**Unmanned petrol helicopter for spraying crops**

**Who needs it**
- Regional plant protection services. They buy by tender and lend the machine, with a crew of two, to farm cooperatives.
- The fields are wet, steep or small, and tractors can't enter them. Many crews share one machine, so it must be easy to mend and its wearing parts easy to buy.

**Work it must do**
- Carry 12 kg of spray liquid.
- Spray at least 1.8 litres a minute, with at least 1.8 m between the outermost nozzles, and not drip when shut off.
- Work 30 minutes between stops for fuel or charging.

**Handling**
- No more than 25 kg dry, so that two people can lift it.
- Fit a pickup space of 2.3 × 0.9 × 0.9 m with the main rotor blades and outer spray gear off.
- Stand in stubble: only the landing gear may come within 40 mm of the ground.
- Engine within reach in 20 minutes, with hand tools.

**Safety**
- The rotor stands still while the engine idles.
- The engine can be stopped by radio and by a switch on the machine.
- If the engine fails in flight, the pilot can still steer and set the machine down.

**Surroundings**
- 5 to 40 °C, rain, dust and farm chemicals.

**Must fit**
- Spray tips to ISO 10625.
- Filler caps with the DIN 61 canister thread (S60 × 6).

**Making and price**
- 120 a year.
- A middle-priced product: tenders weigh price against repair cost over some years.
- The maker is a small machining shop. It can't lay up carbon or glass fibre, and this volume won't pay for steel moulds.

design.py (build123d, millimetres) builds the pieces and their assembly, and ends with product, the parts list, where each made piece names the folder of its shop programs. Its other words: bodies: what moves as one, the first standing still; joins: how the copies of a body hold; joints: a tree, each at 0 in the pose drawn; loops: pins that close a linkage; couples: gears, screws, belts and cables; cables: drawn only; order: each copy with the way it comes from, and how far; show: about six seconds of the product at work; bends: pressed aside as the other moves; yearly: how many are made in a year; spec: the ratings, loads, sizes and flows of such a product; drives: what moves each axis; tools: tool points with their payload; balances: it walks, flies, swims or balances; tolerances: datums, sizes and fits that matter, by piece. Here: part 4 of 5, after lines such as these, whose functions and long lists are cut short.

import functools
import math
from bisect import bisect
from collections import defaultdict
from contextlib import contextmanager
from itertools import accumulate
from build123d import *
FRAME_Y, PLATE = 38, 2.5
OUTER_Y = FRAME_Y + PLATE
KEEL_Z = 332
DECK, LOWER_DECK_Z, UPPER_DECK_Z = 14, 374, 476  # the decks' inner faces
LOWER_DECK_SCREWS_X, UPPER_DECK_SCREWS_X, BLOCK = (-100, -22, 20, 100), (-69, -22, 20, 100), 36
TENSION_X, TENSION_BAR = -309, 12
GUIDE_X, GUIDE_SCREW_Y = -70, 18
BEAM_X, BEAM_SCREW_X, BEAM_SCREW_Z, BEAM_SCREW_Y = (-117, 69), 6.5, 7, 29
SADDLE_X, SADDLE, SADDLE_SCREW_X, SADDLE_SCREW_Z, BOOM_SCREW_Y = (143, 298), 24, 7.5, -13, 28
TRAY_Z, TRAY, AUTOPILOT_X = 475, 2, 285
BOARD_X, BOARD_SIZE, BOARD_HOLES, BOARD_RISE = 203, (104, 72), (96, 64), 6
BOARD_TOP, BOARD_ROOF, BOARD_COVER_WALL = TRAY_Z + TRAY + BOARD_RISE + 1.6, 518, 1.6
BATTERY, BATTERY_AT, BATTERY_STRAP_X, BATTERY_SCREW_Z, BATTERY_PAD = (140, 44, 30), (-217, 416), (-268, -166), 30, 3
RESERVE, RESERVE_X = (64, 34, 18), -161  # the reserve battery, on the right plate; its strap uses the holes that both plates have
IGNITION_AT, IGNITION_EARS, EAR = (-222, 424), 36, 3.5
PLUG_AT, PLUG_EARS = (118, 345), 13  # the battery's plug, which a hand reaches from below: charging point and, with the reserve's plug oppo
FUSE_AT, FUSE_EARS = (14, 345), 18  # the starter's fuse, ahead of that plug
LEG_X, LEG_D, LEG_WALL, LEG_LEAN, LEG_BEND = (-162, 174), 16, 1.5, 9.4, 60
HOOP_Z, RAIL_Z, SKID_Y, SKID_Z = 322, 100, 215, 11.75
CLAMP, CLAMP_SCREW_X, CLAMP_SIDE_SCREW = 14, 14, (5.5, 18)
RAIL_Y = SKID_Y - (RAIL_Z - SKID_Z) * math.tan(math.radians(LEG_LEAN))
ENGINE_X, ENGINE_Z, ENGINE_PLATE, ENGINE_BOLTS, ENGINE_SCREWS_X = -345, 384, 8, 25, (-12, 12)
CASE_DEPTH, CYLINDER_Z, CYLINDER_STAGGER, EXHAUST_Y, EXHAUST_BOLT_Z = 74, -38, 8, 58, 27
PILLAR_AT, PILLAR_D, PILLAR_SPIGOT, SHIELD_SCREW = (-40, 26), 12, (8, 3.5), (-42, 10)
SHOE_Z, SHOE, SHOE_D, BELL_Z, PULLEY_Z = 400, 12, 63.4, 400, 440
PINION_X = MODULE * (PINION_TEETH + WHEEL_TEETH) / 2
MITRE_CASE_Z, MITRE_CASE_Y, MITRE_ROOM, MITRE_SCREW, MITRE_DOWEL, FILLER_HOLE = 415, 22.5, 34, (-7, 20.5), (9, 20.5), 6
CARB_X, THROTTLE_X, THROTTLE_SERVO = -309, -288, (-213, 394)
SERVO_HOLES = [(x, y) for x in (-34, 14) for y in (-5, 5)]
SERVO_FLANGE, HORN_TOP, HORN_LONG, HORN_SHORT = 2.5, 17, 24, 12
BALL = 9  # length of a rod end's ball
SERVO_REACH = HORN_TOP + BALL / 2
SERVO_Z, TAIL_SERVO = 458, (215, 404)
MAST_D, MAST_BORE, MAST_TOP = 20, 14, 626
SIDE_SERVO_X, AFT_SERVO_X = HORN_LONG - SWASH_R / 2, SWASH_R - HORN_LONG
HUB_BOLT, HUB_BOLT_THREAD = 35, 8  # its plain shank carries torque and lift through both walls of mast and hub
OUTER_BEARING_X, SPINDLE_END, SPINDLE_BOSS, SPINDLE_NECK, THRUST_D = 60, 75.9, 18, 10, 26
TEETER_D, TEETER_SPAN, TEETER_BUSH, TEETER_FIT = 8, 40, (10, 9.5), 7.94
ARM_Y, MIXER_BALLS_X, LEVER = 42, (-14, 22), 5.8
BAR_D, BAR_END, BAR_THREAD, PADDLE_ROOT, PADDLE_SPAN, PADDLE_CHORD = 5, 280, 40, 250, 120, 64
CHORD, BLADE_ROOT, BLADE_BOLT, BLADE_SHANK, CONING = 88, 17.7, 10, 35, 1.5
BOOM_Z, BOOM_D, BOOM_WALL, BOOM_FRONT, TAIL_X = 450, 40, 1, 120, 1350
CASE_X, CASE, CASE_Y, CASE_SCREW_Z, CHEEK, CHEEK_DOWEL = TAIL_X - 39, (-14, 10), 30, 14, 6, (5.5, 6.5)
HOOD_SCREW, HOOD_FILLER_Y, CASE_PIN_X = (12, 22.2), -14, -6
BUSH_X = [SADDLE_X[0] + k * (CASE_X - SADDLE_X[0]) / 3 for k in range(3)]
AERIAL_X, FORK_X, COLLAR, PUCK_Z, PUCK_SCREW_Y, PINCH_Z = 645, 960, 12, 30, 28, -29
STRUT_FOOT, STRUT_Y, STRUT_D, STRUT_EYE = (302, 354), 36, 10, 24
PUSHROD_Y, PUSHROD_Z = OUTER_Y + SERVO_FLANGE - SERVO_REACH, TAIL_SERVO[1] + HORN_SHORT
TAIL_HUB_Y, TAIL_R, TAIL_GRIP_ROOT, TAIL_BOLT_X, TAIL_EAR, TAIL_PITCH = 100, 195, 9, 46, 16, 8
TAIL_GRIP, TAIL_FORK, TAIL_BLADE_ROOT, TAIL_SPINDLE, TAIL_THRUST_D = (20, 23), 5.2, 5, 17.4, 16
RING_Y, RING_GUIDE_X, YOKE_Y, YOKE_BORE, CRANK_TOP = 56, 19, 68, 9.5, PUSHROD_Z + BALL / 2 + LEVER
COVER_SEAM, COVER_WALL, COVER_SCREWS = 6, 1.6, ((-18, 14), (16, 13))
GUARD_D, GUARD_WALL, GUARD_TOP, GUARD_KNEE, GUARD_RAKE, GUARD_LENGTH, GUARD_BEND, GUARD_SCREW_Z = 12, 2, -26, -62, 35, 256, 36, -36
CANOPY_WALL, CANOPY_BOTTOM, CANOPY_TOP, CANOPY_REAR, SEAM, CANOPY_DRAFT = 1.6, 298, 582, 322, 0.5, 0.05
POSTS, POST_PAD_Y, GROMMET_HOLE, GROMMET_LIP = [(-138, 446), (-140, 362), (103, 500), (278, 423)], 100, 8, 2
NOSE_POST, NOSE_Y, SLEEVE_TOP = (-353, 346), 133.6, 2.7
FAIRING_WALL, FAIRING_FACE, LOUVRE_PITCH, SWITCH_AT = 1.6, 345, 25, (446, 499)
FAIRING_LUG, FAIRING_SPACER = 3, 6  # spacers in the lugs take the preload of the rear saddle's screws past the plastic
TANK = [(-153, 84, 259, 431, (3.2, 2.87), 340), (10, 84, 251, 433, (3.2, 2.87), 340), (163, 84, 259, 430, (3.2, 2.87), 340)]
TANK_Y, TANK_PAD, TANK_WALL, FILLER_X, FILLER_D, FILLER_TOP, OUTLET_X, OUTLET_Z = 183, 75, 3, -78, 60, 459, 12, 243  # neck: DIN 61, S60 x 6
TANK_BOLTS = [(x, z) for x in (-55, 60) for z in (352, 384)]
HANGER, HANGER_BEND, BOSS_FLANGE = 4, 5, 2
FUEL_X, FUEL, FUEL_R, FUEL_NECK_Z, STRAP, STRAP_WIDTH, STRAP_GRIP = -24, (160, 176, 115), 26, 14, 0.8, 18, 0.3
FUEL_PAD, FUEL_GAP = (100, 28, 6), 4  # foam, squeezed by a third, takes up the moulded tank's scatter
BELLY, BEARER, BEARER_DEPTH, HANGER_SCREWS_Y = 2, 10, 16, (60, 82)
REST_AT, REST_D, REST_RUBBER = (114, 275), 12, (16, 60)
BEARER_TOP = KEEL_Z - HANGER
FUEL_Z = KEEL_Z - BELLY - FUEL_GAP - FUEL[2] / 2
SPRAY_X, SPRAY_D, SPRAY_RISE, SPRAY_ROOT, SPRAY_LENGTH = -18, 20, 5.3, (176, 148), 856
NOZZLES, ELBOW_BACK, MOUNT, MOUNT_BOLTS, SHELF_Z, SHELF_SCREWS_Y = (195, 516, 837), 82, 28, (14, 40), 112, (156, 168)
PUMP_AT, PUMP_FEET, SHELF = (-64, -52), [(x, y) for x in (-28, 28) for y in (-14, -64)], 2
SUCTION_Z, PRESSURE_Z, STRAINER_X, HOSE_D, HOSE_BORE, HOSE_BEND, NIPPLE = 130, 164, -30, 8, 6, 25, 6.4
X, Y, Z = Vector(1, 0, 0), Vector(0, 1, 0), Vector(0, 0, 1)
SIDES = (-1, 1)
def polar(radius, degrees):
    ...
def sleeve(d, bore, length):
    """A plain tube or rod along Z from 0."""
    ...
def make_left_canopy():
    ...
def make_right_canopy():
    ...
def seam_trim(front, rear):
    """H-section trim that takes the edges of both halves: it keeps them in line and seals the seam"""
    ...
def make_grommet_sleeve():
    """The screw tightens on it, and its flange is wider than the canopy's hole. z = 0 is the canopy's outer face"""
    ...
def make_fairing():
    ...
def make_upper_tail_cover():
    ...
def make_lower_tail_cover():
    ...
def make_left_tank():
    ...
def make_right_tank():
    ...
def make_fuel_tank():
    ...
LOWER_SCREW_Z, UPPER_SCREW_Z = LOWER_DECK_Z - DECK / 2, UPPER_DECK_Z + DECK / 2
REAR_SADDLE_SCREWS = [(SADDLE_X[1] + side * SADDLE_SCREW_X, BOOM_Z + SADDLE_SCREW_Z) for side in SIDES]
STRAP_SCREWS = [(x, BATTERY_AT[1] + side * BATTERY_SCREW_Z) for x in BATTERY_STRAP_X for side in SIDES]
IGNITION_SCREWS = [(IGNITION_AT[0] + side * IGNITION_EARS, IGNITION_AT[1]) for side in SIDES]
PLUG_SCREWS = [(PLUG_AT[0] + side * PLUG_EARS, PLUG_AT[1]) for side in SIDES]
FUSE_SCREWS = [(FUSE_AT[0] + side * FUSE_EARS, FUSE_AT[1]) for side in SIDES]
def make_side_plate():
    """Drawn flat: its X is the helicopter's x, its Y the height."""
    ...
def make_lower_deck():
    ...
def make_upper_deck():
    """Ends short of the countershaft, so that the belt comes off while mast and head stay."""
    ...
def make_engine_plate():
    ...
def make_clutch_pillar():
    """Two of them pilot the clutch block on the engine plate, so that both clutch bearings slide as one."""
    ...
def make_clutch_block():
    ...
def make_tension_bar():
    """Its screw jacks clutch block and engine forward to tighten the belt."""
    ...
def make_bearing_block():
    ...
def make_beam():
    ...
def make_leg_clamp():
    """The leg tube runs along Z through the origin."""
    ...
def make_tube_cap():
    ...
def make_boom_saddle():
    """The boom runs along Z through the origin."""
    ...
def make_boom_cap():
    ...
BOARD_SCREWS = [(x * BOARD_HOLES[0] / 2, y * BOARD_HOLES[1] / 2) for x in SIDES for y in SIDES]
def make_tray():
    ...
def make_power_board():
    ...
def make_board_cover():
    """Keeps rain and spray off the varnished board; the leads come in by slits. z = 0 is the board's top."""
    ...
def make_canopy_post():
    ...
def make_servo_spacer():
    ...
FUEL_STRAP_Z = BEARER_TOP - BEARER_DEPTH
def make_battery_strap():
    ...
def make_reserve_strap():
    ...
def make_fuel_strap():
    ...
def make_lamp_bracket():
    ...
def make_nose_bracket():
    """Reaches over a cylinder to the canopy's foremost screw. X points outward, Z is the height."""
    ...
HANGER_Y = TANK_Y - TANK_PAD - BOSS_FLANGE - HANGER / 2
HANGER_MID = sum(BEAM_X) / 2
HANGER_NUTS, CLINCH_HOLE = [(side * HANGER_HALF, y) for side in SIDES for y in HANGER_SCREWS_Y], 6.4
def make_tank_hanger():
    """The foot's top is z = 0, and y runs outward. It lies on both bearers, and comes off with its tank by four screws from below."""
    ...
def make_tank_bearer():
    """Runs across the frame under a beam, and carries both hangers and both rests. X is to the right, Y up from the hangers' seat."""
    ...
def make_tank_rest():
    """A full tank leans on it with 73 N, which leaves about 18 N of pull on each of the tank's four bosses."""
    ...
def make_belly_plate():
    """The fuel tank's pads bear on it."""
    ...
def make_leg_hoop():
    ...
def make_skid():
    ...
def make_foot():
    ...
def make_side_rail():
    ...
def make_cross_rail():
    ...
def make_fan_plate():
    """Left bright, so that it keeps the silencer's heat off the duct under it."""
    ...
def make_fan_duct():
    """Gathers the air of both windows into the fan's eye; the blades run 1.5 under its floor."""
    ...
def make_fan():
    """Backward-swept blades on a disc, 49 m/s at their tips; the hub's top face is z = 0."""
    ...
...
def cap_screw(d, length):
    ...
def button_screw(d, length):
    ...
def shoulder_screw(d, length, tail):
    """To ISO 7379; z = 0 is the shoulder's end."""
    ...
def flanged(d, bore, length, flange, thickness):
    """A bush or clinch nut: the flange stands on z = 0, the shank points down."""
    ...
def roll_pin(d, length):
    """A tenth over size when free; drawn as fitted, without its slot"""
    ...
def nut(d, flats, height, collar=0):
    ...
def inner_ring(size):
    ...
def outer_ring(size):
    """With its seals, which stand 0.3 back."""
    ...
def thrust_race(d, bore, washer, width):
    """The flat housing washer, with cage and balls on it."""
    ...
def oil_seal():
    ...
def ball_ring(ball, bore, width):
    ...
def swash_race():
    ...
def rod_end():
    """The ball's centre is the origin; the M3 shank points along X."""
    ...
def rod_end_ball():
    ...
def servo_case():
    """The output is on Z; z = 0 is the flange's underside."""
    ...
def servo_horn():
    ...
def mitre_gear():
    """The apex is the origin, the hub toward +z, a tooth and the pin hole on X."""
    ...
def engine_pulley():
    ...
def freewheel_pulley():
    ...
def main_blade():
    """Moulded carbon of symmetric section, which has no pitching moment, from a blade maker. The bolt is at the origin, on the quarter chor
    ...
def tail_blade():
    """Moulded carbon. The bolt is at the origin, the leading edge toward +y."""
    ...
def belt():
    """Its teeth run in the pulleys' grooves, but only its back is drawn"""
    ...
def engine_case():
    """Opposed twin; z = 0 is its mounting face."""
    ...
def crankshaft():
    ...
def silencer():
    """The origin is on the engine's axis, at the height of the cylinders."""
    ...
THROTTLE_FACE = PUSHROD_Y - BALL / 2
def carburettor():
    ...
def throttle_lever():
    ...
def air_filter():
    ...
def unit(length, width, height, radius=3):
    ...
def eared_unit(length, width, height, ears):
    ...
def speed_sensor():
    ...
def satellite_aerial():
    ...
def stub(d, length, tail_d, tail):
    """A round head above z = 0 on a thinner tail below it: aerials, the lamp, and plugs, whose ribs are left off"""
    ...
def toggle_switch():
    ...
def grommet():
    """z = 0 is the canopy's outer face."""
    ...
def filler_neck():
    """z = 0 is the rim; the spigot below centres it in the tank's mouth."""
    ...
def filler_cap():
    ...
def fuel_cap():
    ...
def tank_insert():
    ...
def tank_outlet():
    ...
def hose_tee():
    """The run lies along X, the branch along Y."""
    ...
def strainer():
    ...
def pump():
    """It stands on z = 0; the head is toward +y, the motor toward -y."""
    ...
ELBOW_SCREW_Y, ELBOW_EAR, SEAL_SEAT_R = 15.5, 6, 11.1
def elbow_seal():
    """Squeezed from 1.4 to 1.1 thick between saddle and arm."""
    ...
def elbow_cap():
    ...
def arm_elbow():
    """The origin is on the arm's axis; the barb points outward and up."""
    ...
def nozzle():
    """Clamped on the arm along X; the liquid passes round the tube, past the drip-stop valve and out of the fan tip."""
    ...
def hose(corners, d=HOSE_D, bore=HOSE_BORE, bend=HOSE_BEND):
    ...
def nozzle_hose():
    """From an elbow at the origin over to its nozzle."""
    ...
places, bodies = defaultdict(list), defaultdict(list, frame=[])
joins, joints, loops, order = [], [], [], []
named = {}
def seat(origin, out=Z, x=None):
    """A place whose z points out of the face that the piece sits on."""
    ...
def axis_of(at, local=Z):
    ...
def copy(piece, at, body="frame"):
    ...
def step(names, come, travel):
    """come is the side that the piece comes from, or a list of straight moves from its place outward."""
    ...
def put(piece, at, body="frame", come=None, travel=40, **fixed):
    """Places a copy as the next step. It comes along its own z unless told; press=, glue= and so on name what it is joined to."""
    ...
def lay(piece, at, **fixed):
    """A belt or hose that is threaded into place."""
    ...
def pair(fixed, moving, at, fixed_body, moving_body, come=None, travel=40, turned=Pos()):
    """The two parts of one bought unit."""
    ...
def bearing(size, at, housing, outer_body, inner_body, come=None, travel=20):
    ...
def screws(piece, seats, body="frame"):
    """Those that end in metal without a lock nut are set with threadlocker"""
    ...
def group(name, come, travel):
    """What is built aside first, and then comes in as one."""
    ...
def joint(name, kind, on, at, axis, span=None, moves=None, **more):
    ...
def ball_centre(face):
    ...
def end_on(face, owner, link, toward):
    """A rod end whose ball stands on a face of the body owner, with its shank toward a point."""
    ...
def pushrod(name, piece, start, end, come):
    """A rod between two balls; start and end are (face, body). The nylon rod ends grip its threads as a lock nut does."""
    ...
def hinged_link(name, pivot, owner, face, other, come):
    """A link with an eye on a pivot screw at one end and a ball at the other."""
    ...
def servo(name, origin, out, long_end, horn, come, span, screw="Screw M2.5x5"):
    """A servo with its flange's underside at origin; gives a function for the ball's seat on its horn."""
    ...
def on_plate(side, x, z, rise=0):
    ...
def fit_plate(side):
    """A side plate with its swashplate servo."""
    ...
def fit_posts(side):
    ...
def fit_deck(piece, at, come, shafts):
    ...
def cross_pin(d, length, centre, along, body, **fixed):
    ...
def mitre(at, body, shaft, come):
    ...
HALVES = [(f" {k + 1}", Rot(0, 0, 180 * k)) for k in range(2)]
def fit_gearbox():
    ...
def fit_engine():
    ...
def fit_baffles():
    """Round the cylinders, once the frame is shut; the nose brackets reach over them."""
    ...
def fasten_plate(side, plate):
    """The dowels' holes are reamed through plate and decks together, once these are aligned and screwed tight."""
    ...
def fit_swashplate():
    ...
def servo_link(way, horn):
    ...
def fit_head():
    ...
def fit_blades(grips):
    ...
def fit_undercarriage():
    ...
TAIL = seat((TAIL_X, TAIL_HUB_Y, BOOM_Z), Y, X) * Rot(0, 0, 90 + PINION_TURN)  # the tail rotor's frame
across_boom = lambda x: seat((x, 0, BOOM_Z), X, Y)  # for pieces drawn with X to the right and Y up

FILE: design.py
def fit_tail_rotor(shaft):
    """Slider, hub, grips and blades on the tail shaft."""
    on_shaft = lambda y: TAIL * Pos(0, 0, y - TAIL_HUB_Y)
    with group("tail slider", Y, 70):
        ring_at = seat((TAIL_X, RING_Y, BOOM_Z), Y, X)
        ring = put("Pitch ring", ring_at, "pitch ring")
        inner = bearing("6800", ring_at * Pos(0, 0, -2.5), ring, "pitch ring", "pitch sleeve", -Y)
        brass = put("Pitch sleeve", on_shaft(RING_Y), "pitch sleeve", -Y, 30, press=inner)
        put("Pitch yoke", on_shaft(YOKE_Y), "pitch sleeve", travel=24, press=brass)
        put("Dowel 4x36", ring_at * seat((RING_GUIDE_X, 0, 3.5), -Z), "pitch ring", travel=12, press=ring)
        put("Dowel 3x18", ring_at * seat((0, 12, 0), Y), "pitch ring", travel=12, press=ring)
    hub = put("Tail hub", TAIL, "tail rotor", travel=20)
    cross_pin(3, 14, TAIL.position, axis_of(TAIL, Y), "tail rotor", press=[hub, shaft])
    joint("tail slider", "slide", "tail rotor", ring_at.position, Y, [-4.6, 5], "pitch sleeve")
    joint("pitch ring", "hinge", "pitch sleeve", ring_at.position, Y)
    loops.append({"between": ["frame", "pitch ring"], "type": "slot", "at": (TAIL_X + RING_GUIDE_X, CASE_Y + CHEEK / 2, BOOM_Z), "axis": X, "along": Y})
    for tag, half in HALVES:
        at, grip = TAIL * half * Rot(-TAIL_PITCH, 0, 0), "tail grip" + tag
        along, out = lambda x: at * seat((TAIL_GRIP_ROOT + x, 0, 0), X), axis_of(at, X)
        with group(grip, out, 24):
            holder = put("Tail grip", at, grip)
            inners = [bearing("MR148", along(0), holder, grip, "tail rotor", -out, 10), bearing("MR148", along(8), holder, grip, "tail rotor", travel=44)]
            joins.extend([inner, hub, "press"] for inner in inners)
        put("Shim 13x16", along(12), grip, travel=44)
        race, _ = pair("Tail thrust race", "Tail thrust washer", along(12.5), grip, "tail rotor", travel=44, turned=Pos(0, 0, 3.6))
        joins.append([race, holder, "press"])
        put("Wide washer M4", along(TAIL_SPINDLE + 0.1), "tail rotor", travel=40)
        put("Screw M4x8", along(TAIL_SPINDLE + 1.1), "tail rotor", travel=40)
        joint("tail pitch" + tag, "hinge", "tail rotor", at.position, -out, [-10 - TAIL_PITCH, 25 - TAIL_PITCH], grip)
        hinged_link("tail link" + tag, on_shaft(YOKE_Y) * half * seat((YOKE_FACE_X, TAIL_EAR, 0), X), "pitch sleeve", at * seat((TAIL_GRIP_ROOT, TAIL_EAR, 0), -X), grip, axis_of(TAIL * half, Y))
        put("Tail blade", at * Pos(TAIL_BOLT_X, 0, 0), grip, out, 24)
        put("Tail blade bolt", at * Pos(TAIL_BOLT_X, 0, TAIL_GRIP[1] / 2), grip, travel=34)
        put("Lock nut M5", at * seat((TAIL_BOLT_X, 0, -TAIL_GRIP[1] / 2), -Z), grip, travel=10)


def fit_boom(horn):
    with group("boom", X, 420):
        boom = put("Boom", Pos(BOOM_FRONT, 0, BOOM_Z))
        for x, piece in ((FORK_X, "Strut collar"), (AERIAL_X, "Aerial collar")):
            put(piece, across_boom(x), come=-X, travel=x - BOOM_FRONT + 20, clamp=boom)
            screws("Screw M4x16", [seat((x, -8, BOOM_Z + PINCH_Z), -Y)])
        put("Satellite aerial", Pos(AERIAL_X, 0, BOOM_Z + PUCK_Z))
        screws("Screw M3x10", [seat((AERIAL_X, side * PUCK_SCREW_Y, BOOM_Z + PUCK_Z - 5), -Z) for side in SIDES])
        for side in SIDES:
            dx, dy = polar(1, FORK_SPLAY)
            put("Receiver aerial", across_boom(FORK_X) * seat((side * FORK_TOE[0], FORK_TOE[1], 0), (side * dy, -dx, 0)), travel=12)
        with group("drive tube", X, 1220):
            shaft = put("Drive tube", Pos(DRIVE_TUBE[0], 0, BOOM_Z), "drive tube")
            for k, x in enumerate(BUSH_X[::-1]):
                with group(f"boom bush {k + 1}", -X, x - DRIVE_TUBE[0] + 20):
                    bush = put("Boom bush", seat((x, 0, BOOM_Z), X, -Z))
                    joins.append([bearing("6801", seat((x - 2.5, 0, BOOM_Z), X), bush, "frame", "drive tube"), shaft, "glue"])
        screws("Button screw M3x6", [seat((x, 0, BOOM_Z - BOOM_D / 2), -Z) for x in BUSH_X[1:]])
        put("Shim 28x40", across_boom(BOOM_FRONT - MESH_SHIM), come=-X, travel=20)  # this and the one behind the rear gear are chosen to set the backlash
        mitre(seat((PINION_X, 0, BOOM_Z), X, Z), "drive tube", shaft, -X)
        case = put("Tail case", across_boom(CASE_X), travel=60, glue=boom)
        screws("Button screw M3x8", [Pos(CASE_X + CASE_PIN_X, 0, BOOM_Z + 26)])
        joins.append([bearing("6801", across_boom(CASE_X + CASE[1] - 5), case, "frame", "drive tube", travel=30), shaft, "glue"])
        put("Shim 12x16", across_boom(CASE_X + CASE[1]), "drive tube", travel=24)
        mitre(seat((TAIL_X, 0, BOOM_Z), -X, Z), "drive tube", shaft, X)
        with group("tail shaft", X, 60):
            shaft = put("Tail shaft", TAIL * Pos(0, 0, -TAIL_HUB_Y), "tail rotor")
            mitre(TAIL * Pos(0, 0, -TAIL_HUB_Y), "tail rotor", shaft, -Y)
        hood = put("Gear hood", Pos(TAIL_X, 0, BOOM_Z), come=X, travel=60)
        screws("Button screw M3x8", [seat((CASE_X + CASE[1] + 2.5, side * HOOD_SCREW[0], BOOM_Z + HOOD_SCREW[1]), X) for side in SIDES])
        put("Grease plug", Pos(TAIL_X, HOOD_FILLER_Y, BOOM_Z + 19), travel=8, press=hood)
        for side in SIDES:
            for way in SIDES:
                put("Dowel 4x10", seat((CASE_X + CHEEK_DOWEL[0], side * (CASE_Y - 5), BOOM_Z + way * CHEEK_DOWEL[1]), side * Y), travel=10, press=case)
            at = seat((TAIL_X, side * CASE_Y, BOOM_Z), -side * Y, X)
            with group("left cheek" if side < 0 else "right cheek", side * Y, 100):
                cheek = put("Tail cheek", at)
                joins.append([bearing("688", at * Pos(0, 0, -5), cheek, "frame", "tail rotor"), shaft, "press"])
        screws("Button screw M4x12", [seat((CASE_X, -CASE_Y - CHEEK, BOOM_Z + side * CASE_SCREW_Z), -Y) for side in SIDES])
        put("Crank bracket", across_boom(CASE_X), come=Y, travel=20)
        screws("Button screw M4x16", [seat((CASE_X, CASE_Y + CHEEK + 4, BOOM_Z + side * CASE_SCREW_Z), Y) for side in SIDES])
        fit_tail_rotor(shaft)

        pivot = seat((CASE_X, RING_Y, CRANK_TOP + 0.1), -Z)
        crank = put("Bellcrank", Pos(CASE_X, RING_Y, CRANK_TOP), "bellcrank", -Z, 14)
        put("Pivot bush", pivot * Pos(0, 0, 0.1), "bellcrank", travel=10, press=crank)
        put("Pivot screw", pivot, travel=14)
        joint("bellcrank", "hinge", "frame", pivot.position, Z)
        loops.append({"between": ["bellcrank", "pitch ring"], "type": "slot", "at": (TAIL_X, RING_Y, CRANK_TOP - 3), "axis": Z, "along": X})
        rear = (seat((CASE_X, PUSHROD_Y, CRANK_TOP - LEVER), -Z), "bellcrank")
        a, b = ball_centre(horn[0]), ball_centre(rear[0])
        middle = (a + b) / 2
        long_rod = put("Tail pushrod", seat(middle - X * PUSHROD_TUBE / 2, X), "tail pushrod", -X, 800)
        for way in (-X, X):
            put("Pushrod end", seat(middle + way * PUSHROD_TUBE / 2, way), "tail pushrod", travel=14, glue=long_rod)
        end_on(*horn, "tail pushrod", b)
        end_on(*rear, "tail pushrod", a)
        screws("Screw M3x14", [rear[0] * Pos(0, 0, BALL)], "bellcrank")
        joint("tail pushrod", "ball", horn[1], a, X)
        loops.append({"between": ["tail pushrod", "bellcrank"], "type": "ball", "at": b})

        for side, piece in ((-1, "Lower tail cover"), (1, "Upper tail cover")):
            put(piece, Pos(TAIL_X, 0, BOOM_Z), come=side * Z, travel=80)
            screws("Button screw M3x12", [seat((TAIL_X + x, -CASE_Y - CHEEK - 7.5, BOOM_Z + side * z), -Y) for x, z in COVER_SCREWS])
        guard = put("Tail guard", Pos(CASE_X, 0, BOOM_Z), come=-Z, travel=50)
        put("Screw M3x20", seat((CASE_X, -10, BOOM_Z + GUARD_SCREW_Z), -Y), travel=60)
        put("Guard plug", Pos(CASE_X, 0, BOOM_Z) * seat(GUARD[2][0], GUARD[2][0] - GUARD[1][0]), travel=14, press=guard)
    screws("Screw M3x14", [horn[0] * Pos(0, 0, BALL)], horn[1])
    screws("Button screw M3x10", [seat((SADDLE_X[0], 0, BOOM_Z - 25), -Z)])
    joint("drive tube", "hinge", "frame", (BOOM_FRONT, 0, BOOM_Z), X)
    joint("tail rotor", "hinge", "frame", TAIL.position, Y)

    for side in SIDES:
        foot, top = Vector(STRUT_FOOT[0], side * STRUT_Y, STRUT_FOOT[1]), Vector(FORK_X, side * STRUT_Y, BOOM_Z)
        way = (top - foot).normalized()
        with group("left strut" if side < 0 else "right strut", -Z, 140):
            strut = put("Strut", seat(foot + way * STRUT_EYE, way))
            for end, inward in ((foot, way), (top, -way)):
                put("Strut end", seat(end, inward, Y.cross(inward)), come=-inward, travel=20, glue=strut)
        screws("Button screw M4x12", [seat(top + Y * side * 2, side * Y), on_plate(side, *STRUT_FOOT)])
        put("Lock nut M4", seat(foot - Y * side * 2, -side * Y), travel=10)
    return boom


def fit_electrics(boom):
    for x in SADDLE_X:
        put("Boom cap", across_boom(x), come=Z, clamp=boom)
    with group("tray", Z, 70):
        tray = put("Tray", Pos(0, 0, TRAY_Z))
        board = Pos(BOARD_X, 0, TRAY_Z + TRAY + BOARD_RISE)
        for hole in BOARD_SCREWS:
            put("Board spacer", board * Pos(*hole, -BOARD_RISE), travel=10)
        put("Power board", board)
        put("Board cover", Pos(BOARD_X, 0, BOARD_TOP), travel=50)
        for hole in BOARD_SCREWS:
            screws("Screw M3x50", [Pos(BOARD_X + hole[0], hole[1], BOARD_ROOF)])
            put("Lock nut M3", board * seat((*hole, -BOARD_RISE - TRAY), -Z), travel=8)
    screws("Screw M5x35", [Pos(x, side * BOOM_SCREW_Y, TRAY_Z + TRAY) for x in SADDLE_X for side in SIDES])
    pad = put("Damping pad", Pos(AUTOPILOT_X, 0, TRAY_Z + TRAY), glue=tray)
    pilot = put("Autopilot", Pos(AUTOPILOT_X, 0, TRAY_Z + TRAY + 3), glue=pad)
    put("Receiver", Pos(AUTOPILOT_X, 0, TRAY_Z + TRAY + 21), glue=pilot)  # on foam tape
    put("Battery pad", seat((BATTERY_AT[0], -OUTER_Y, BATTERY_AT[1]), -Y, X), glue="Side plate-2")
    put("Battery", seat((BATTERY_AT[0], -OUTER_Y - BATTERY_PAD, BATTERY_AT[1]), -Y, X))
    for x in BATTERY_STRAP_X:
        put("Battery strap", seat((x, -OUTER_Y, BATTERY_AT[1]), -Y, Z), clamp="Battery-1")
    screws("Screw M2.5x4", [on_plate(-1, x, z, STRAP) for x, z in STRAP_SCREWS])
    put("Reserve pad", seat((RESERVE_X, OUTER_Y, BATTERY_AT[1]), Y, X), glue="Side plate-1")
    put("Reserve battery", seat((RESERVE_X, OUTER_Y + BATTERY_PAD, BATTERY_AT[1]), Y, X))
    put("Reserve strap", seat((BATTERY_STRAP_X[1], OUTER_Y, BATTERY_AT[1]), Y, Z), clamp="Reserve battery-1")
    screws("Screw M2.5x4", [on_plate(1, x, z, STRAP) for x, z in STRAP_SCREWS[2:]])
    put("Reserve plug", seat((PLUG_AT[0], OUTER_Y, PLUG_AT[1]), Y, X))
    screws("Screw M2.5x6", [on_plate(1, x, z, EAR) for x, z in PLUG_SCREWS])


def fit_canopy():
    for side, piece in ((-1, "Left canopy"), (1, "Right canopy")):
        holes = [seat((x, side * y, z), side * Y) for (x, z), y in (*((post, POST_PAD_Y) for post in POSTS), (NOSE_POST, NOSE_Y))]
        with group(piece.lower(), side * Y, 160):
            half = put(piece, Pos())
            for at in holes:
                put("Grommet", at, travel=10, snap=half)
                put("Grommet sleeve", at, travel=10)
            if side < 0:
                for trim in ("Front seam trim", "Rear seam trim"):
                    put(trim, Pos(), come=Y, travel=10, glue=half)
        screws("Button screw M4x14", [at * Pos(0, 0, SLEEVE_TOP) for at in holes[:-1]])
        screws("Button screw M4x12", [holes[-1] * Pos(0, 0, SLEEVE_TOP)])


FUEL_MOUTH = Vector(FUEL_X - FUEL[0] / 2 - 18, 0, FUEL_Z + FUEL_NECK_Z)
CARB_NIPPLE = Vector(CARB_X + 26, -15, ENGINE_Z + CYLINDER_Z - 6)
FUEL_LINE = [FUEL_MOUTH - X * 4, FUEL_MOUTH - X * 44, (-256, -48, 296), CARB_NIPPLE - Y * 33, CARB_NIPPLE]

def fit_fuel_tank():
    """With the cradle that carries all three tanks."""
    with group("belly plate", -Z, 30):
        belly = put("Belly plate", Pos(HANGER_MID, 0, KEEL_Z - BELLY))
        for side in SIDES:
            put("Fuel pad", seat((FUEL_X, side * 25, KEEL_Z - BELLY), -Z, X), travel=10, glue=belly)
    with group("tank cradle", -Z, 60):
        put("Tank bearer", seat((BEAM_X[0], 0, BEARER_TOP), X, Y))
        for side in SIDES:
            rest = put("Tank rest", seat((HANGER_MID, side * REST_AT[0], REST_AT[1]), X), travel=10)
            put("Rest rubber", seat((TANK[1][0] - REST_RUBBER[1] / 2, side * REST_AT[0], REST_AT[1]), X), travel=110, glue=rest)
        put("Tank bearer", seat((BEAM_X[1], 0, BEARER_TOP), X, Y), travel=10)
        screws("Button screw M5x20", [seat((x + way * BEARER / 2, side * REST_AT[0], REST_AT[1]), way * X) for x, way in zip(BEAM_X, SIDES) for side in SIDES])
    put("Fuel tank", Pos(FUEL_X, 0, FUEL_Z), come=-Z, travel=60)
    for side in SIDES:
        put("Fuel strap", Pos(FUEL_X, side * BEAM_SCREW_Y, FUEL_STRAP_Z), come=-Z, travel=60, clamp="Fuel tank-1")
        screws("Screw M5x35", [seat((x, side * BEAM_SCREW_Y, FUEL_STRAP_Z - STRAP), -Z) for x in BEAM_X])
    cap = put("Fuel cap", seat(FUEL_MOUTH, -X), travel=16)
    lay("Fuel line", Pos(), press=[cap, "Carburettor-1"])


def fit_tanks():
    for side, piece in ((-1, "Left tank"), (1, "Right tank")):
        foot = Pos(HANGER_MID, 0, KEEL_Z) * Rot(0, 0, 90 - 90 * side)
        with group(piece.lower(), side * Y, 160):
            at = Pos(0, side * TANK_Y, 0)
            tank = put(piece, at)
            for x, z in TANK_BOLTS:
                put("Tank insert", at * seat((x, -side * TANK_PAD, z), -side * Y), travel=16, weld=tank)
            named["outlet", side] = put("Tank outlet", at * Pos(OUTLET_X, 0, OUTLET_Z), come=-Z, travel=10, weld=tank)
            put("Filler neck", at * Pos(FILLER_X, 0, FILLER_TOP), travel=12, weld=tank)
            put("Filler cap", at * Pos(FILLER_X, 0, FILLER_TOP), travel=24)
            with group(piece.lower() + " hanger", -side * Y, 20):
                hanger = put("Tank hanger", foot)
                for hole in HANGER_NUTS:
                    put("Clinch nut M5", foot * Pos(*hole), travel=6, press=hanger)
            screws("Button screw M5x14", [seat((x, side * (HANGER_Y - HANGER / 2), z), -side * Y) for x, z in TANK_BOLTS])
        screws("Screw M5x25", [foot * seat((*hole, FUEL_STRAP_Z - KEEL_Z), -Z) for hole in HANGER_NUTS])


def arm_place(side):
    dy, dz = polar(1, SPRAY_RISE)
    return seat((SPRAY_X, side * SPRAY_ROOT[0], SPRAY_ROOT[1]), (0, -side * dz, dy), (0, side * dy, dz))


PUMP = Vector(*PUMP_AT, SHELF_Z + SHELF)
arm_root = lambda side, x: (arm_place(side) * Pos(x, 0, 0)).position
HOSES = {  # corners of each run
    "Drop hose": [(OUTLET_X, -TANK_Y, OUTLET_Z - 5), (OUTLET_X, -TANK_Y, SUCTION_Z + 9)],
    "Drain hose": [(OUTLET_X, -TANK_Y, SUCTION_Z - 9), (OUTLET_X, -TANK_Y, 56)],
    "Left suction hose": [(OUTLET_X, 9 - TANK_Y, SUCTION_Z), (OUTLET_X, -9, SUCTION_Z)],
    "Right suction hose": [(OUTLET_X, TANK_Y, OUTLET_Z - 5), (OUTLET_X, TANK_Y, SUCTION_Z), (OUTLET_X, 9, SUCTION_Z)],
    "Strainer hose": [(OUTLET_X - 9, 0, SUCTION_Z), (STRAINER_X + 1, 0, SUCTION_Z)],
    "Pump hose": [(STRAINER_X - 41, 0, SUCTION_Z), (PUMP.X - 60, 0, SUCTION_Z), (PUMP.X - 60, PUMP.Y, SUCTION_Z), (PUMP.X - 23, PUMP.Y, SUCTION_Z)],
    "Pressure hose": [(PUMP.X, PUMP.Y + 13, PRESSURE_Z), (PUMP.X, 0, PRESSURE_Z), (SPRAY_X - 9, 0, PRESSURE_Z)],
    "Arm hose": [(SPRAY_X, 9, PRESSURE_Z), (SPRAY_X, 60, PRESSURE_Z), arm_root(1, -60), arm_root(1, -3)]}


def fit_spray_boom(rails):
    inlets = {}
    for side, rail_copy in zip(SIDES, rails):
        at, arm_at = seat((SPRAY_X, side * RAIL_Y, RAIL_Z), side * X, side * Y), arm_place(side)
        out = axis_of(arm_at, X)
        put("Arm mount", at, come=Z, travel=20)
        put("Tube cap", at, come=-Z, travel=20, clamp=rail_copy)
        screws("Screw M4x16", [at * seat((way * CLAMP_SCREW_X, -7.5, 0), -Y) for way in SIDES])
        with group("left arm" if side < 0 else "right arm", out, 70):
            arm = put("Spray arm", arm_at)
            inlets[side] = put("Arm inlet", arm_at * seat((0, 0, 0), X), come=-out, travel=14, glue=arm)
            put("Arm plug", arm_at * seat((SPRAY_LENGTH, 0, 0), -X), come=out, travel=14, glue=arm)
            for x in NOZZLES:
                saddle = arm_at * Pos(x - ELBOW_BACK, 0, 0)
                put("Elbow seal", saddle, travel=10)
                elbow = put("Arm elbow", saddle, travel=14)
                put("Elbow cap", saddle * Rot(180, 0, 0), travel=14, clamp=arm)
                screws("Screw M3x12", [saddle * seat((0, way * ELBOW_SCREW_Y, -ELBOW_EAR), -Z) for way in SIDES])
                jet = put("Nozzle", arm_at * Pos(x, 0, 0), come=out, travel=SPRAY_LENGTH - x + 50, clamp=arm)
                lay("Nozzle hose", saddle, press=[elbow, jet])
        screws("Screw M4x6", [at * ARM_AT * Pos(x, 0, SPRAY_D / 2 + 6) for x in MOUNT_BOLTS])
    with group("pump shelf", X, 120):
        put("Pump shelf", Pos(SPRAY_X, 0, SHELF_Z))
        pump_copy = put("Pump", Pos(PUMP))
        for foot in PUMP_FEET:
            screws("Screw M4x12", [Pos(PUMP + Vector(*foot, 4))])
            put("Lock nut M4", seat(PUMP + Vector(*foot, -SHELF), -Z), travel=10)
    screws("Button screw M4x8", [Pos(SPRAY_X, side * y, SHELF_Z + SHELF) for y in SHELF_SCREWS_Y for side in SIDES])

    def run(piece, start, end_piece, end_at, come):
        line = put(piece, Pos(), come=come, travel=14, press=start)
        return put(end_piece, end_at, come=come, travel=14, press=line)

    drain_tee = run("Drop hose", named["outlet", -1], "Hose tee", seat((OUTLET_X, -TANK_Y, SUCTION_Z), -X, Z), -Z)
    run("Drain hose", drain_tee, "Drain plug", seat(HOSES["Drain hose"][1], -Z), -Z)
    suction_tee = run("Left suction hose", drain_tee, "Hose tee", seat((OUTLET_X, 0, SUCTION_Z), Z, Y), Y)
    lay("Right suction hose", Pos(), press=[named["outlet", 1], suction_tee])
    sieve = run("Strainer hose", suction_tee, "Strainer", seat((STRAINER_X, 0, SUCTION_Z), -X), -X)
    lay("Pump hose", Pos(), press=[sieve, pump_copy])
    pressure_tee = run("Pressure hose", pump_copy, "Hose tee", seat((SPRAY_X, 0, PRESSURE_Z), Z, Y), X)
    for side in SIDES:
        lay("Arm hose", Pos(SPRAY_X, 0, 0) * Rot(0, 0, 90 - 90 * side) * Pos(-SPRAY_X, 0, 0), press=[pressure_tee, inlets[side]])


def build():
    right_horn = fit_plate(1)
    for x, y in SERVO_HOLES:
        put("Servo spacer", seat((AFT_SERVO_X + y, FRAME_Y, SERVO_Z + x), -Y), travel=10)
    aft_horn = servo("aft servo", (AFT_SERVO_X, SERVO_REACH, SERVO_Z), -Y, -Z, X, -Y, [-26, 26], "Screw M2.5x22")(HORN_LONG)
    inboard = lambda x, z: (x, OUTER_Y + SERVO_FLANGE, z)
    throttle_horn = servo("throttle servo", inboard(*THROTTLE_SERVO), -Y, -X, -Z, Y, [-38, 36])(HORN_LONG)
    tail_horn = servo("tail servo", inboard(*TAIL_SERVO), -Y, X, Z, Y, [-21.5, 19.5])(HORN_SHORT)

    mast, countershaft, tail_pinion = fit_gearbox()
    fit_engine()
    with group("upper deck", Z, 160):
        for inner, shaft in zip(fit_deck("Upper deck", Pos(0, 0, UPPER_DECK_Z) * Rot(180, 0, 0), -Z, ("main rotor", "tail pinion")), (mast, tail_pinion)):
            joins.append([inner, shaft, "press"])
        put("Swash guide", seat((GUIDE_X, 0, UPPER_DECK_Z + DECK), X, Y), come=Z)
        screws("Button screw M4x25", [seat((GUIDE_X, side * GUIDE_SCREW_Y, UPPER_DECK_Z), -Z) for side in SIDES])
    screws("Screw M4x20", [Pos(PINION_X + MITRE_SCREW[0], side * MITRE_SCREW[1], UPPER_DECK_Z + DECK) for side in SIDES])
    for side in SIDES:
        put("Dowel 3x12", Pos(PINION_X + MITRE_DOWEL[0], side * MITRE_DOWEL[1], UPPER_DECK_Z - 6), travel=24, press=named["mitre case"])
    fit_posts(1)
    lay("Belt", Pos(ENGINE_X, 0, PULLEY_Z + 2.5))
    for x, body, piece, shaft in ((ENGINE_X, "clutch", "Clutch block", named["bell"]), (-PINION_X, "countershaft", "Bearing block", countershaft)):
        with group(body + " block", Z, 30):
            at = Pos(x, 0, UPPER_DECK_Z) * Rot(180, 0, 0)
            joins.append([bearing("6900", at * Pos(0, 0, -6), put(piece, at), "frame", body), shaft, "press"])
    screws("Button screw M4x20", [Pos(ENGINE_X + PILLAR_AT[0], side * PILLAR_AT[1], UPPER_DECK_Z + DECK) for side in SIDES])
    with group("belt tensioner", Z, 30):
        put("Tension bar", Pos(TENSION_X, 0, UPPER_SCREW_Z))
        put("Nut M5", seat((TENSION_X + TENSION_BAR / 2, 0, UPPER_SCREW_Z), X), travel=10)
        screws("Set screw M5x30", [seat((ENGINE_X + BLOCK / 2 + 30, 0, UPPER_SCREW_Z), X)])
    for x in BEAM_X:
        put("Beam", Pos(x, 0, KEEL_Z), come=-Y, travel=90)
    for x in SADDLE_X:
        put("Boom saddle", across_boom(x), come=-Y, travel=90)
    for x in LEG_X:
        put("Leg clamp", seat((x, FRAME_Y - CLAMP / 2, HOOP_Z), -Y, X))
    fasten_plate(1, "Side plate-1")
    lever = seat((THROTTLE_X, THROTTLE_FACE, ENGINE_Z + CYLINDER_Z + HORN_LONG), Y)
    pushrod("throttle link", "Servo rod", throttle_horn, (lever, "throttle"), [X * 14 + Z * 2, Y * -160])
    fit_swashplate()
    servo_link(0, aft_horn)
    servo_link(120, right_horn)

    with group("left plate", -Y, 120):
        left_horn = fit_plate(-1)
        fit_posts(-1)
        put("Ignition unit", seat((IGNITION_AT[0], -FRAME_Y, IGNITION_AT[1]), Y, X))
        screws("Screw M2.5x6", [seat((x, EAR - FRAME_Y, z), Y) for x, z in IGNITION_SCREWS])
        put("Battery plug", seat((PLUG_AT[0], -OUTER_Y, PLUG_AT[1]), -Y, X))
        put("Starter fuse", seat((FUSE_AT[0], -OUTER_Y, FUSE_AT[1]), -Y, X))
        screws("Screw M2.5x6", [on_plate(-1, x, z, EAR) for x, z in PLUG_SCREWS + FUSE_SCREWS])
    for x in LEG_X:
        put("Leg clamp", seat((x, CLAMP / 2 - FRAME_Y, HOOP_Z), -Y, X), come=-Z)
    fasten_plate(-1, "Side plate-2")
    fit_baffles()
    servo_link(240, left_horn)
    rails = fit_undercarriage()
    grips = fit_head()

    with group("fairing", X, 80):
        put("Fairing", Pos())
        named["switch"] = copy("Ignition switch", Pos(SWITCH_AT[0], 0, SWITCH_AT[1]))
        step([named["switch"]], [Z * -26, X * -170], 0)
        put("Switch nut", Pos(SWITCH_AT[0], 0, SWITCH_AT[1]), travel=20)
    for x, z in REAR_SADDLE_SCREWS:
        for side in SIDES:
            put("Fairing spacer", on_plate(side, x, z), travel=8)
            screws("Button screw M4x14", [on_plate(side, x, z, FAIRING_LUG)])
    fit_electrics(fit_boom(tail_horn))
    fit_fuel_tank()
    fit_canopy()
    fit_tanks()
    fit_spray_boom(rails)
    fit_blades(grips)


def copies(piece, shape):
    return [at * shape for at in places[piece]]


build()

if __name__ == "__main__":
    assembly = Compound(children=[
        *copies("Side plate", make_side_plate()),  # Side plate
        *copies("Servo spacer", make_servo_spacer()),  # Servo spacer
        *copies("Lower deck", make_lower_deck()),  # Lower deck
        *copies("Mast", make_mast()),  # Mast
        *copies("Wheel hub", make_wheel_hub()),  # Wheel hub
        *copies("Main wheel", make_main_wheel()),  # Main wheel
        *copies("Wheel sleeve", make_wheel_sleeve()),  # Wheel sleeve
        *copies("Wheel ring", make_wheel_ring()),  # Wheel ring
        *copies("Mitre case", make_mitre_case()),  # Mitre case
        *copies("Pinion shaft", make_pinion_shaft()),  # Pinion shaft
        *copies("Pulley spacer", make_pulley_spacer()),  # Pulley spacer
        *copies("Engine plate", make_engine_plate()),  # Engine plate
        *copies("Clutch pillar", make_clutch_pillar()),  # Clutch pillar
        *copies("Clutch block", make_clutch_block()),  # Clutch block
        *copies("Tension bar", make_tension_bar()),  # Tension bar
        *copies("Fan plate", make_fan_plate()),  # Fan plate
        *copies("Fan duct", make_fan_duct()),  # Fan duct
        *copies("Cylinder baffle", make_cylinder_baffle()),  # Cylinder baffle
        *copies("Heat shield", make_heat_shield()),  # Heat shield
        *copies("Fan", make_fan()),  # Fan
        *copies("Fan shroud", make_fan_shroud()),  # Fan shroud
        *copies("Clutch shoe", make_clutch_shoe()),  # Clutch shoe
        *copies("Clutch bell", make_clutch_bell()),  # Clutch bell
        *copies("Clutch liner", make_clutch_liner()),  # Clutch liner
        *copies("Upper deck", make_upper_deck()),  # Upper deck
        *copies("Swash guide", make_swash_guide()),  # Swash guide
        *copies("Canopy post", make_canopy_post()),  # Canopy post
        *copies("Nose bracket", make_nose_bracket()),  # Nose bracket
        *copies("Grommet sleeve", make_grommet_sleeve()),  # Grommet sleeve
        *copies("Bearing block", make_bearing_block()),  # Bearing block
        *copies("Beam", make_beam()),  # Beam
        *copies("Boom saddle", make_boom_saddle()),  # Boom saddle
        *copies("Leg clamp", make_leg_clamp()),  # Leg clamp
        *copies("Servo rod", make_servo_rod()),  # Servo rod
        *copies("Fixed ring", make_fixed_ring()),  # Fixed ring
        *copies("Turning ring", make_turning_ring()),  # Turning ring
        *copies("Outer retainer", make_outer_retainer()),  # Outer retainer
        *copies("Inner retainer", make_inner_retainer()),  # Inner retainer
        *copies("Guide roller", make_guide_roller()),  # Guide roller
        *copies("Leg hoop", make_leg_hoop()),  # Leg hoop
        *copies("Cross rail", make_cross_rail()),  # Cross rail
        *copies("Side rail", make_side_rail()),  # Side rail
        *copies("Foot", make_foot()),  # Foot
        *copies("Skid", make_skid()),  # Skid
        *copies("Tube cap", make_tube_cap()),  # Tube cap
        *copies("Lamp bracket", make_lamp_bracket()),  # Lamp bracket
        *copies("Washout block", make_washout_block()),  # Washout block
        *copies("Washout bush", make_washout_bush()),  # Washout bush
        *copies("Washout arm", make_washout_arm()),  # Washout arm
        *copies("Pivot bush", make_pivot_bush()),  # Pivot bush
        *copies("Link eye", make_link_eye()),  # Link eye
        *copies("Rotor hub", make_rotor_hub()),  # Rotor hub
        *copies("Spindle", make_spindle()),  # Spindle
        *copies("Spindle spacer", make_spindle_spacer()),  # Spindle spacer
        *copies("Blade grip", make_blade_grip()),  # Blade grip
        *copies("Pitch arm", make_pitch_arm()),  # Pitch arm
        *copies("Mixer", make_mixer()),  # Mixer
        *copies("Seesaw", make_seesaw()),  # Seesaw
        *copies("Pitch rod", make_pitch_rod()),  # Pitch rod
        *copies("Mixer rod", make_mixer_rod()),  # Mixer rod
        *copies("Stabiliser bar", make_stabiliser_bar()),  # Stabiliser bar
        *copies("Bar arm", make_bar_arm()),  # Bar arm
        *copies("Paddle", make_paddle()),  # Paddle
        *copies("Paddle weight", make_paddle_weight()),  # Paddle weight
        *copies("Bar rod", make_bar_rod()),  # Bar rod
        *copies("Fairing", make_fairing()),  # Fairing
        *copies("Boom", make_boom()),  # Boom
        *copies("Strut collar", make_strut_collar()),  # Strut collar
        *copies("Aerial collar", make_aerial_collar()),  # Aerial collar
        *copies("Drive tube", make_drive_tube()),  # Drive tube
        *copies("Boom bush", make_boom_bush()),  # Boom bush
        *copies("Tail case", make_tail_case()),  # Tail case
        *copies("Tail shaft", make_tail_shaft()),  # Tail shaft
        *copies("Tail cheek", make_tail_cheek()),  # Tail cheek
        *copies("Gear hood", make_gear_hood()),  # Gear hood
        *copies("Crank bracket", make_crank_bracket()),  # Crank bracket
        *copies("Pitch ring", make_pitch_ring()),  # Pitch ring
        *copies("Pitch sleeve", make_pitch_sleeve()),  # Pitch sleeve
        *copies("Pitch yoke", make_pitch_yoke()),  # Pitch yoke
        *copies("Tail hub", make_tail_hub()),  # Tail hub
        *copies("Tail grip", make_tail_grip()),  # Tail grip
        *copies("Bellcrank", make_bellcrank()),  # Bellcrank
        *copies("Tail pushrod", make_tail_pushrod()),  # Tail pushrod
        *copies("Pushrod end", make_pushrod_end()),  # Pushrod end
        *copies("Lower tail cover", make_lower_tail_cover()),  # Lower tail cover
        *copies("Upper tail cover", make_upper_tail_cover()),  # Upper tail cover
        *copies("Tail guard", make_tail_guard()),  # Tail guard
        *copies("Strut", make_strut()),  # Strut
        *copies("Strut end", make_strut_end()),  # Strut end
        *copies("Boom cap", make_boom_cap()),  # Boom cap
        *copies("Tray", make_tray()),  # Tray
        *copies("Power board", make_power_board()),  # Power board
        *copies("Board cover", make_board_cover()),  # Board cover
        *copies("Battery strap", make_battery_strap()),  # Battery strap
        *copies("Reserve strap", make_reserve_strap()),  # Reserve strap
        *copies("Left canopy", make_left_canopy()),  # Left canopy
        *copies("Right canopy", make_right_canopy()),  # Right canopy
        *copies("Left tank", make_left_tank()),  # Left tank
        *copies("Tank hanger", make_tank_hanger()),  # Tank hanger
        *copies("Tank bearer", make_tank_bearer()),  # Tank bearer
        *copies("Tank rest", make_tank_rest()),  # Tank rest
        *copies("Belly plate", make_belly_plate()),  # Belly plate
        *copies("Right tank", make_right_tank()),  # Right tank
        *copies("Fuel tank", make_fuel_tank()),  # Fuel tank
        *copies("Fuel strap", make_fuel_strap()),  # Fuel strap
        *copies("Arm mount", make_arm_mount()),  # Arm mount
        *copies("Spray arm", make_spray_arm()),  # Spray arm
        *copies("Arm inlet", make_arm_inlet()),  # Arm inlet
        *copies("Arm plug", make_arm_plug()),  # Arm plug
        *copies("Pump shelf", make_pump_shelf()),  # Pump shelf
        *copies("Servo", servo_case()),  # Servo
        *copies("Servo horn", servo_horn()),  # Servo horn
        *copies("Speed sensor", speed_sensor()),  # Speed sensor
        *copies("Magnet", sleeve(6, 0, 3)),  # Magnet
        *copies("Freewheel", sleeve(32, 12, 10)),  # Freewheel
        *copies("Mitre gear", mitre_gear()),  # Mitre gear
        *copies("Engine", engine_case()),  # Engine
        *copies("Crankshaft", crankshaft()),  # Crankshaft
        *copies("Silencer", silencer()),  # Silencer
        *copies("Carburettor", carburettor()),  # Carburettor
        *copies("Throttle lever", throttle_lever()),  # Throttle lever
        *copies("Air filter", air_filter()),  # Air filter
        *copies("Belt", belt()),  # Belt
        *copies("Engine pulley", engine_pulley()),  # Engine pulley
        *copies("Freewheel pulley", freewheel_pulley()),  # Freewheel pulley
        *copies("Main blade", main_blade()),  # Main blade
        *copies("Tail blade", tail_blade()),  # Tail blade
        *copies("Oil seal", oil_seal()),  # Oil seal
        *copies("Grease plug", stub(9, 2, FILLER_HOLE + 0.2, 3)),  # Grease plug
        *copies("Rod end", rod_end()),  # Rod end
        *copies("Rod end ball", rod_end_ball()),  # Rod end ball
        *copies("Swash race", swash_race()),  # Swash race
        *copies("Swash ball", ball_ring(29, MAST_D + 0.03, 16)),  # Swash ball
        *copies("Ignition unit", eared_unit(60, 28, 20, IGNITION_EARS)),  # Ignition unit
        *copies("Battery plug", eared_unit(18, 14, 22, PLUG_EARS)),  # Battery plug
        *copies("Reserve plug", eared_unit(18, 14, 22, PLUG_EARS)),  # Reserve plug
        *copies("Starter fuse", eared_unit(26, 14, 16, FUSE_EARS)),  # Starter fuse
        *copies("Skid plug", stub(LEG_D, 3, LEG_D - 2 * LEG_WALL, 10)),  # Skid plug
        *copies("Status lamp", stub(20, 14, 8, 10)),  # Status lamp
        *copies("Pivot screw", shoulder_screw(4, 6, 5)),  # Pivot screw
        *copies("Teeter bolt", shoulder_screw(TEETER_D, TEETER_SPAN, 11)),  # Teeter bolt
        *copies("Teeter bush", flanged(TEETER_BUSH[0], TEETER_D, TEETER_BUSH[1], 15, 1)),  # Teeter bush
        *copies("Hub bolt", cap_screw(5, HUB_BOLT)),  # Hub bolt
        *copies("Blade bolt", shoulder_screw(BLADE_BOLT, BLADE_SHANK, 13)),  # Blade bolt
        *copies("Tail blade bolt", cap_screw(5, 30)),  # Tail blade bolt
        *copies("Damper", sleeve(22, 12, 8)),  # Damper
        *copies("Thrust race", thrust_race(THRUST_D, 13, 2.7, 6.2)),  # Thrust race
        *copies("Thrust washer", sleeve(THRUST_D, 12, 2.7)),  # Thrust washer
        *copies("Wide washer M8", sleeve(24, 8.4, 2)),  # Wide washer M8
        *copies("Wide washer M4", sleeve(12, 4.3, 1)),  # Wide washer M4
        *copies("Shim 5x7", sleeve(7, 5.05, 0.5)),  # Shim 5x7
        *copies("Shim 12x16", sleeve(16, 12, 1)),  # Shim 12x16
        *copies("Shim 13x16", sleeve(16, 13, 0.5)),  # Shim 13x16
        *copies("Shim 20x26", sleeve(26, 20, 1)),  # Shim 20x26
        *copies("Shim 28x40", sleeve(BOOM_D, 28, MESH_SHIM)),  # Shim 28x40
        *copies("Paddle insert", sleeve(PADDLE_INSERT[0] + 0.06, BAR_D, PADDLE_INSERT[1])),  # Paddle insert
        *copies("Fairing spacer", sleeve(FAIRING_SPACER, 4.2, FAIRING_LUG)),  # Fairing spacer
        *copies("Ignition switch", toggle_switch()),  # Ignition switch
        *copies("Switch nut", nut(6, 8, 1.6)),  # Switch nut
        *copies("Satellite aerial", satellite_aerial()),  # Satellite aerial
        *copies("Receiver aerial", stub(8, 14, 4, 6)),  # Receiver aerial
        *copies("Tail thrust race", thrust_race(TAIL_THRUST_D, 8.2, 1.4, 3.5)),  # Tail thrust race
        *copies("Tail thrust washer", sleeve(TAIL_THRUST_D, 8, 1.4)),  # Tail thrust washer
        *copies("Guard plug", stub(GUARD_D, 7, GUARD_D - 2 * GUARD_WALL, 10)),  # Guard plug
        *copies("Board spacer", sleeve(6, 3.2, BOARD_RISE)),  # Board spacer
        *copies("Damping pad", unit(44, 40, 3)),  # Damping pad
        *copies("Autopilot", unit(50, 44, 18)),  # Autopilot
        *copies("Receiver", unit(44, 28, 14)),  # Receiver
        *copies("Battery pad", unit(BATTERY[0] - 4, BATTERY[1] - 4, BATTERY_PAD)),  # Battery pad
        *copies("Battery", unit(*BATTERY)),  # Battery
        *copies("Reserve pad", unit(RESERVE[0] - 4, RESERVE[1] - 4, BATTERY_PAD)),  # Reserve pad
        *copies("Reserve battery", unit(*RESERVE)),  # Reserve battery
        *copies("Grommet", grommet()),  # Grommet
        *copies("Front seam trim", seam_trim(-600, 0)),  # Front seam trim
        *copies("Rear seam trim", seam_trim(0, CANOPY_REAR - 1)),  # Rear seam trim
        *copies("Rest rubber", sleeve(REST_RUBBER[0], REST_D, REST_RUBBER[1])),  # Rest rubber
        *copies("Clinch nut M5", flanged(CLINCH_HOLE, 5, 0.9, 8.7, 2)),  # Clinch nut M5
        *copies("Tank insert", tank_insert()),  # Tank insert
        *copies("Tank outlet", tank_outlet()),  # Tank outlet
        *copies("Filler neck", filler_neck()),  # Filler neck
        *copies("Filler cap", filler_cap()),  # Filler cap
        *copies("Fuel pad", unit(*FUEL_PAD)),  # Fuel pad
        *copies("Fuel cap", fuel_cap()),  # Fuel cap
        *copies("Fuel line", hose(FUEL_LINE, 6, 4, 16)),  # Fuel line
        *copies("Arm elbow", arm_elbow()),  # Arm elbow
        *copies("Elbow cap", elbow_cap()),  # Elbow cap
        *copies("Elbow seal", elbow_seal()),  # Elbow seal
        *copies("Nozzle", nozzle()),  # Nozzle
        *copies("Nozzle hose", nozzle_hose()),  # Nozzle hose
        *copies("Pump", pump()),  # Pump
        *copies("Drop hose", hose(HOSES["Drop hose"])),  # Drop hose
        *copies("Hose tee", hose_tee()),  # Hose tee
        *copies("Drain hose", hose(HOSES["Drain hose"])),  # Drain hose
        *copies("Drain plug", stub(9, 8, NIPPLE, 10)),  # Drain plug
        *copies("Left suction hose", hose(HOSES["Left suction hose"])),  # Left suction hose
        *copies("Right suction hose", hose(HOSES["Right suction hose"])),  # Right suction hose
        *copies("Strainer hose", hose(HOSES["Strainer hose"])),  # Strainer hose
        *copies("Strainer", strainer()),  # Strainer
        *copies("Pump hose", hose(HOSES["Pump hose"])),  # Pump hose
        *copies("Pressure hose", hose(HOSES["Pressure hose"])),  # Pressure hose
        *copies("Arm hose", hose(HOSES["Arm hose"])),  # Arm hose
        *copies("Bearing 6004 inner", inner_ring("6004")),  # Bearing 6004 inner
        *copies("Bearing 6004 outer", outer_ring("6004")),  # Bearing 6004 outer
        *copies("Bearing 6800 inner", inner_ring("6800")),  # Bearing 6800 inner
        *copies("Bearing 6800 outer", outer_ring("6800")),  # Bearing 6800 outer
        *copies("Bearing 6801 inner", inner_ring("6801")),  # Bearing 6801 inner
        *copies("Bearing 6801 outer", outer_ring("6801")),  # Bearing 6801 outer
        *copies("Bearing 6808 inner", inner_ring("6808")),  # Bearing 6808 inner
        *copies("Bearing 6808 outer", outer_ring("6808")),  # Bearing 6808 outer
        *copies("Bearing 684 inner", inner_ring("684")),  # Bearing 684 inner
        *copies("Bearing 684 outer", outer_ring("684")),  # Bearing 684 outer
        *copies("Bearing 685 inner", inner_ring("685")),  # Bearing 685 inner
        *copies("Bearing 685 outer", outer_ring("685")),  # Bearing 685 outer
        *copies("Bearing 688 inner", inner_ring("688")),  # Bearing 688 inner
        *copies("Bearing 688 outer", outer_ring("688")),  # Bearing 688 outer
        *copies("Bearing 6900 inner", inner_ring("6900")),  # Bearing 6900 inner
        *copies("Bearing 6900 outer", outer_ring("6900")),  # Bearing 6900 outer
        *copies("Bearing 6901 inner", inner_ring("6901")),  # Bearing 6901 inner
        *copies("Bearing 6901 outer", outer_ring("6901")),  # Bearing 6901 outer
        *copies("Bearing MR148 inner", inner_ring("MR148")),  # Bearing MR148 inner
        *copies("Bearing MR148 outer", outer_ring("MR148")),  # Bearing MR148 outer
        *copies("Button screw M3x10", button_screw(3, 10)),  # Button screw M3x10
        *copies("Button screw M3x12", button_screw(3, 12)),  # Button screw M3x12
        *copies("Button screw M3x6", button_screw(3, 6)),  # Button screw M3x6
        *copies("Button screw M3x8", button_screw(3, 8)),  # Button screw M3x8
        *copies("Button screw M4x10", button_screw(4, 10)),  # Button screw M4x10
        *copies("Button screw M4x12", button_screw(4, 12)),  # Button screw M4x12
        *copies("Button screw M4x14", button_screw(4, 14)),  # Button screw M4x14
        *copies("Button screw M4x16", button_screw(4, 16)),  # Button screw M4x16

        *copies("Button screw M4x20", button_screw(4, 20)),  # Button screw M4x20
        *copies("Button screw M4x25", button_screw(4, 25)),  # Button screw M4x25
        *copies("Button screw M4x30", button_screw(4, 30)),  # Button screw M4x30
        *copies("Button screw M4x40", button_screw(4, 40)),  # Button screw M4x40
        *copies("Button screw M4x8", button_screw(4, 8)),  # Button screw M4x8
        *copies("Button screw M5x14", button_screw(5, 14)),  # Button screw M5x14
        *copies("Button screw M5x16", button_screw(5, 16)),  # Button screw M5x16
        *copies("Button screw M5x20", button_screw(5, 20)),  # Button screw M5x20
        *copies("Dowel 3x18", sleeve(3, 0, 18)),  # Dowel 3x18
        *copies("Dowel 3x36", sleeve(3, 0, 36)),  # Dowel 3x36
        *copies("Dowel 3x8", sleeve(3, 0, 8)),  # Dowel 3x8
        *copies("Dowel 3x12", sleeve(3, 0, 12)),  # Dowel 3x12
        *copies("Dowel 4x10", sleeve(4, 0, 10)),  # Dowel 4x10
        *copies("Dowel 4x36", sleeve(4, 0, 36)),  # Dowel 4x36
        *copies("Dowel 4x40", sleeve(4, 0, 40)),  # Dowel 4x40
        *copies("Lock nut M10", nut(10, 16, 8.4, 3)),  # Lock nut M10
        *copies("Lock nut M3", nut(3, 5.5, 2.4, 1.6)),  # Lock nut M3
        *copies("Lock nut M4", nut(4, 7, 3.2, 1.8)),  # Lock nut M4
        *copies("Lock nut M5", nut(5, 8, 4.7, 1.5)),  # Lock nut M5
        *copies("Lock nut M6", nut(6, 10, 5.2, 1.8)),  # Lock nut M6
        *copies("Lock nut M8", nut(8, 13, 6.8, 2.4)),  # Lock nut M8
        *copies("Nut M10", nut(10, 16, 5)),  # Nut M10
        *copies("Nut M5", nut(5, 8, 4.7)),  # Nut M5
        *copies("Nut M8", nut(8, 13, 4)),  # Nut M8
        *copies("Roll pin 3x14", roll_pin(3, 14)),  # Roll pin 3x14
        *copies("Roll pin 3x22", roll_pin(3, 22)),  # Roll pin 3x22
        *copies("Roll pin 4x24", roll_pin(4, 24)),  # Roll pin 4x24
        *copies("Roll pin 5x32", roll_pin(5, 32)),  # Roll pin 5x32
        *copies("Screw M2.5x22", cap_screw(2.5, 22)),  # Screw M2.5x22
        *copies("Screw M2.5x4", cap_screw(2.5, 4)),  # Screw M2.5x4
        *copies("Screw M2.5x5", cap_screw(2.5, 5)),  # Screw M2.5x5
        *copies("Screw M2.5x6", cap_screw(2.5, 6)),  # Screw M2.5x6
        *copies("Screw M2.5x8", cap_screw(2.5, 8)),  # Screw M2.5x8
        *copies("Screw M3x10", cap_screw(3, 10)),  # Screw M3x10
        *copies("Screw M3x12", cap_screw(3, 12)),  # Screw M3x12
        *copies("Screw M3x14", cap_screw(3, 14)),  # Screw M3x14
        *copies("Screw M3x20", cap_screw(3, 20)),  # Screw M3x20
        *copies("Screw M3x50", cap_screw(3, 50)),  # Screw M3x50
        *copies("Screw M4x12", cap_screw(4, 12)),  # Screw M4x12
        *copies("Screw M4x14", cap_screw(4, 14)),  # Screw M4x14
        *copies("Screw M4x16", cap_screw(4, 16)),  # Screw M4x16
        *copies("Screw M4x18", cap_screw(4, 18)),  # Screw M4x18
        *copies("Screw M4x20", cap_screw(4, 20)),  # Screw M4x20
        *copies("Screw M4x6", cap_screw(4, 6)),  # Screw M4x6
        *copies("Screw M4x8", cap_screw(4, 8)),  # Screw M4x8
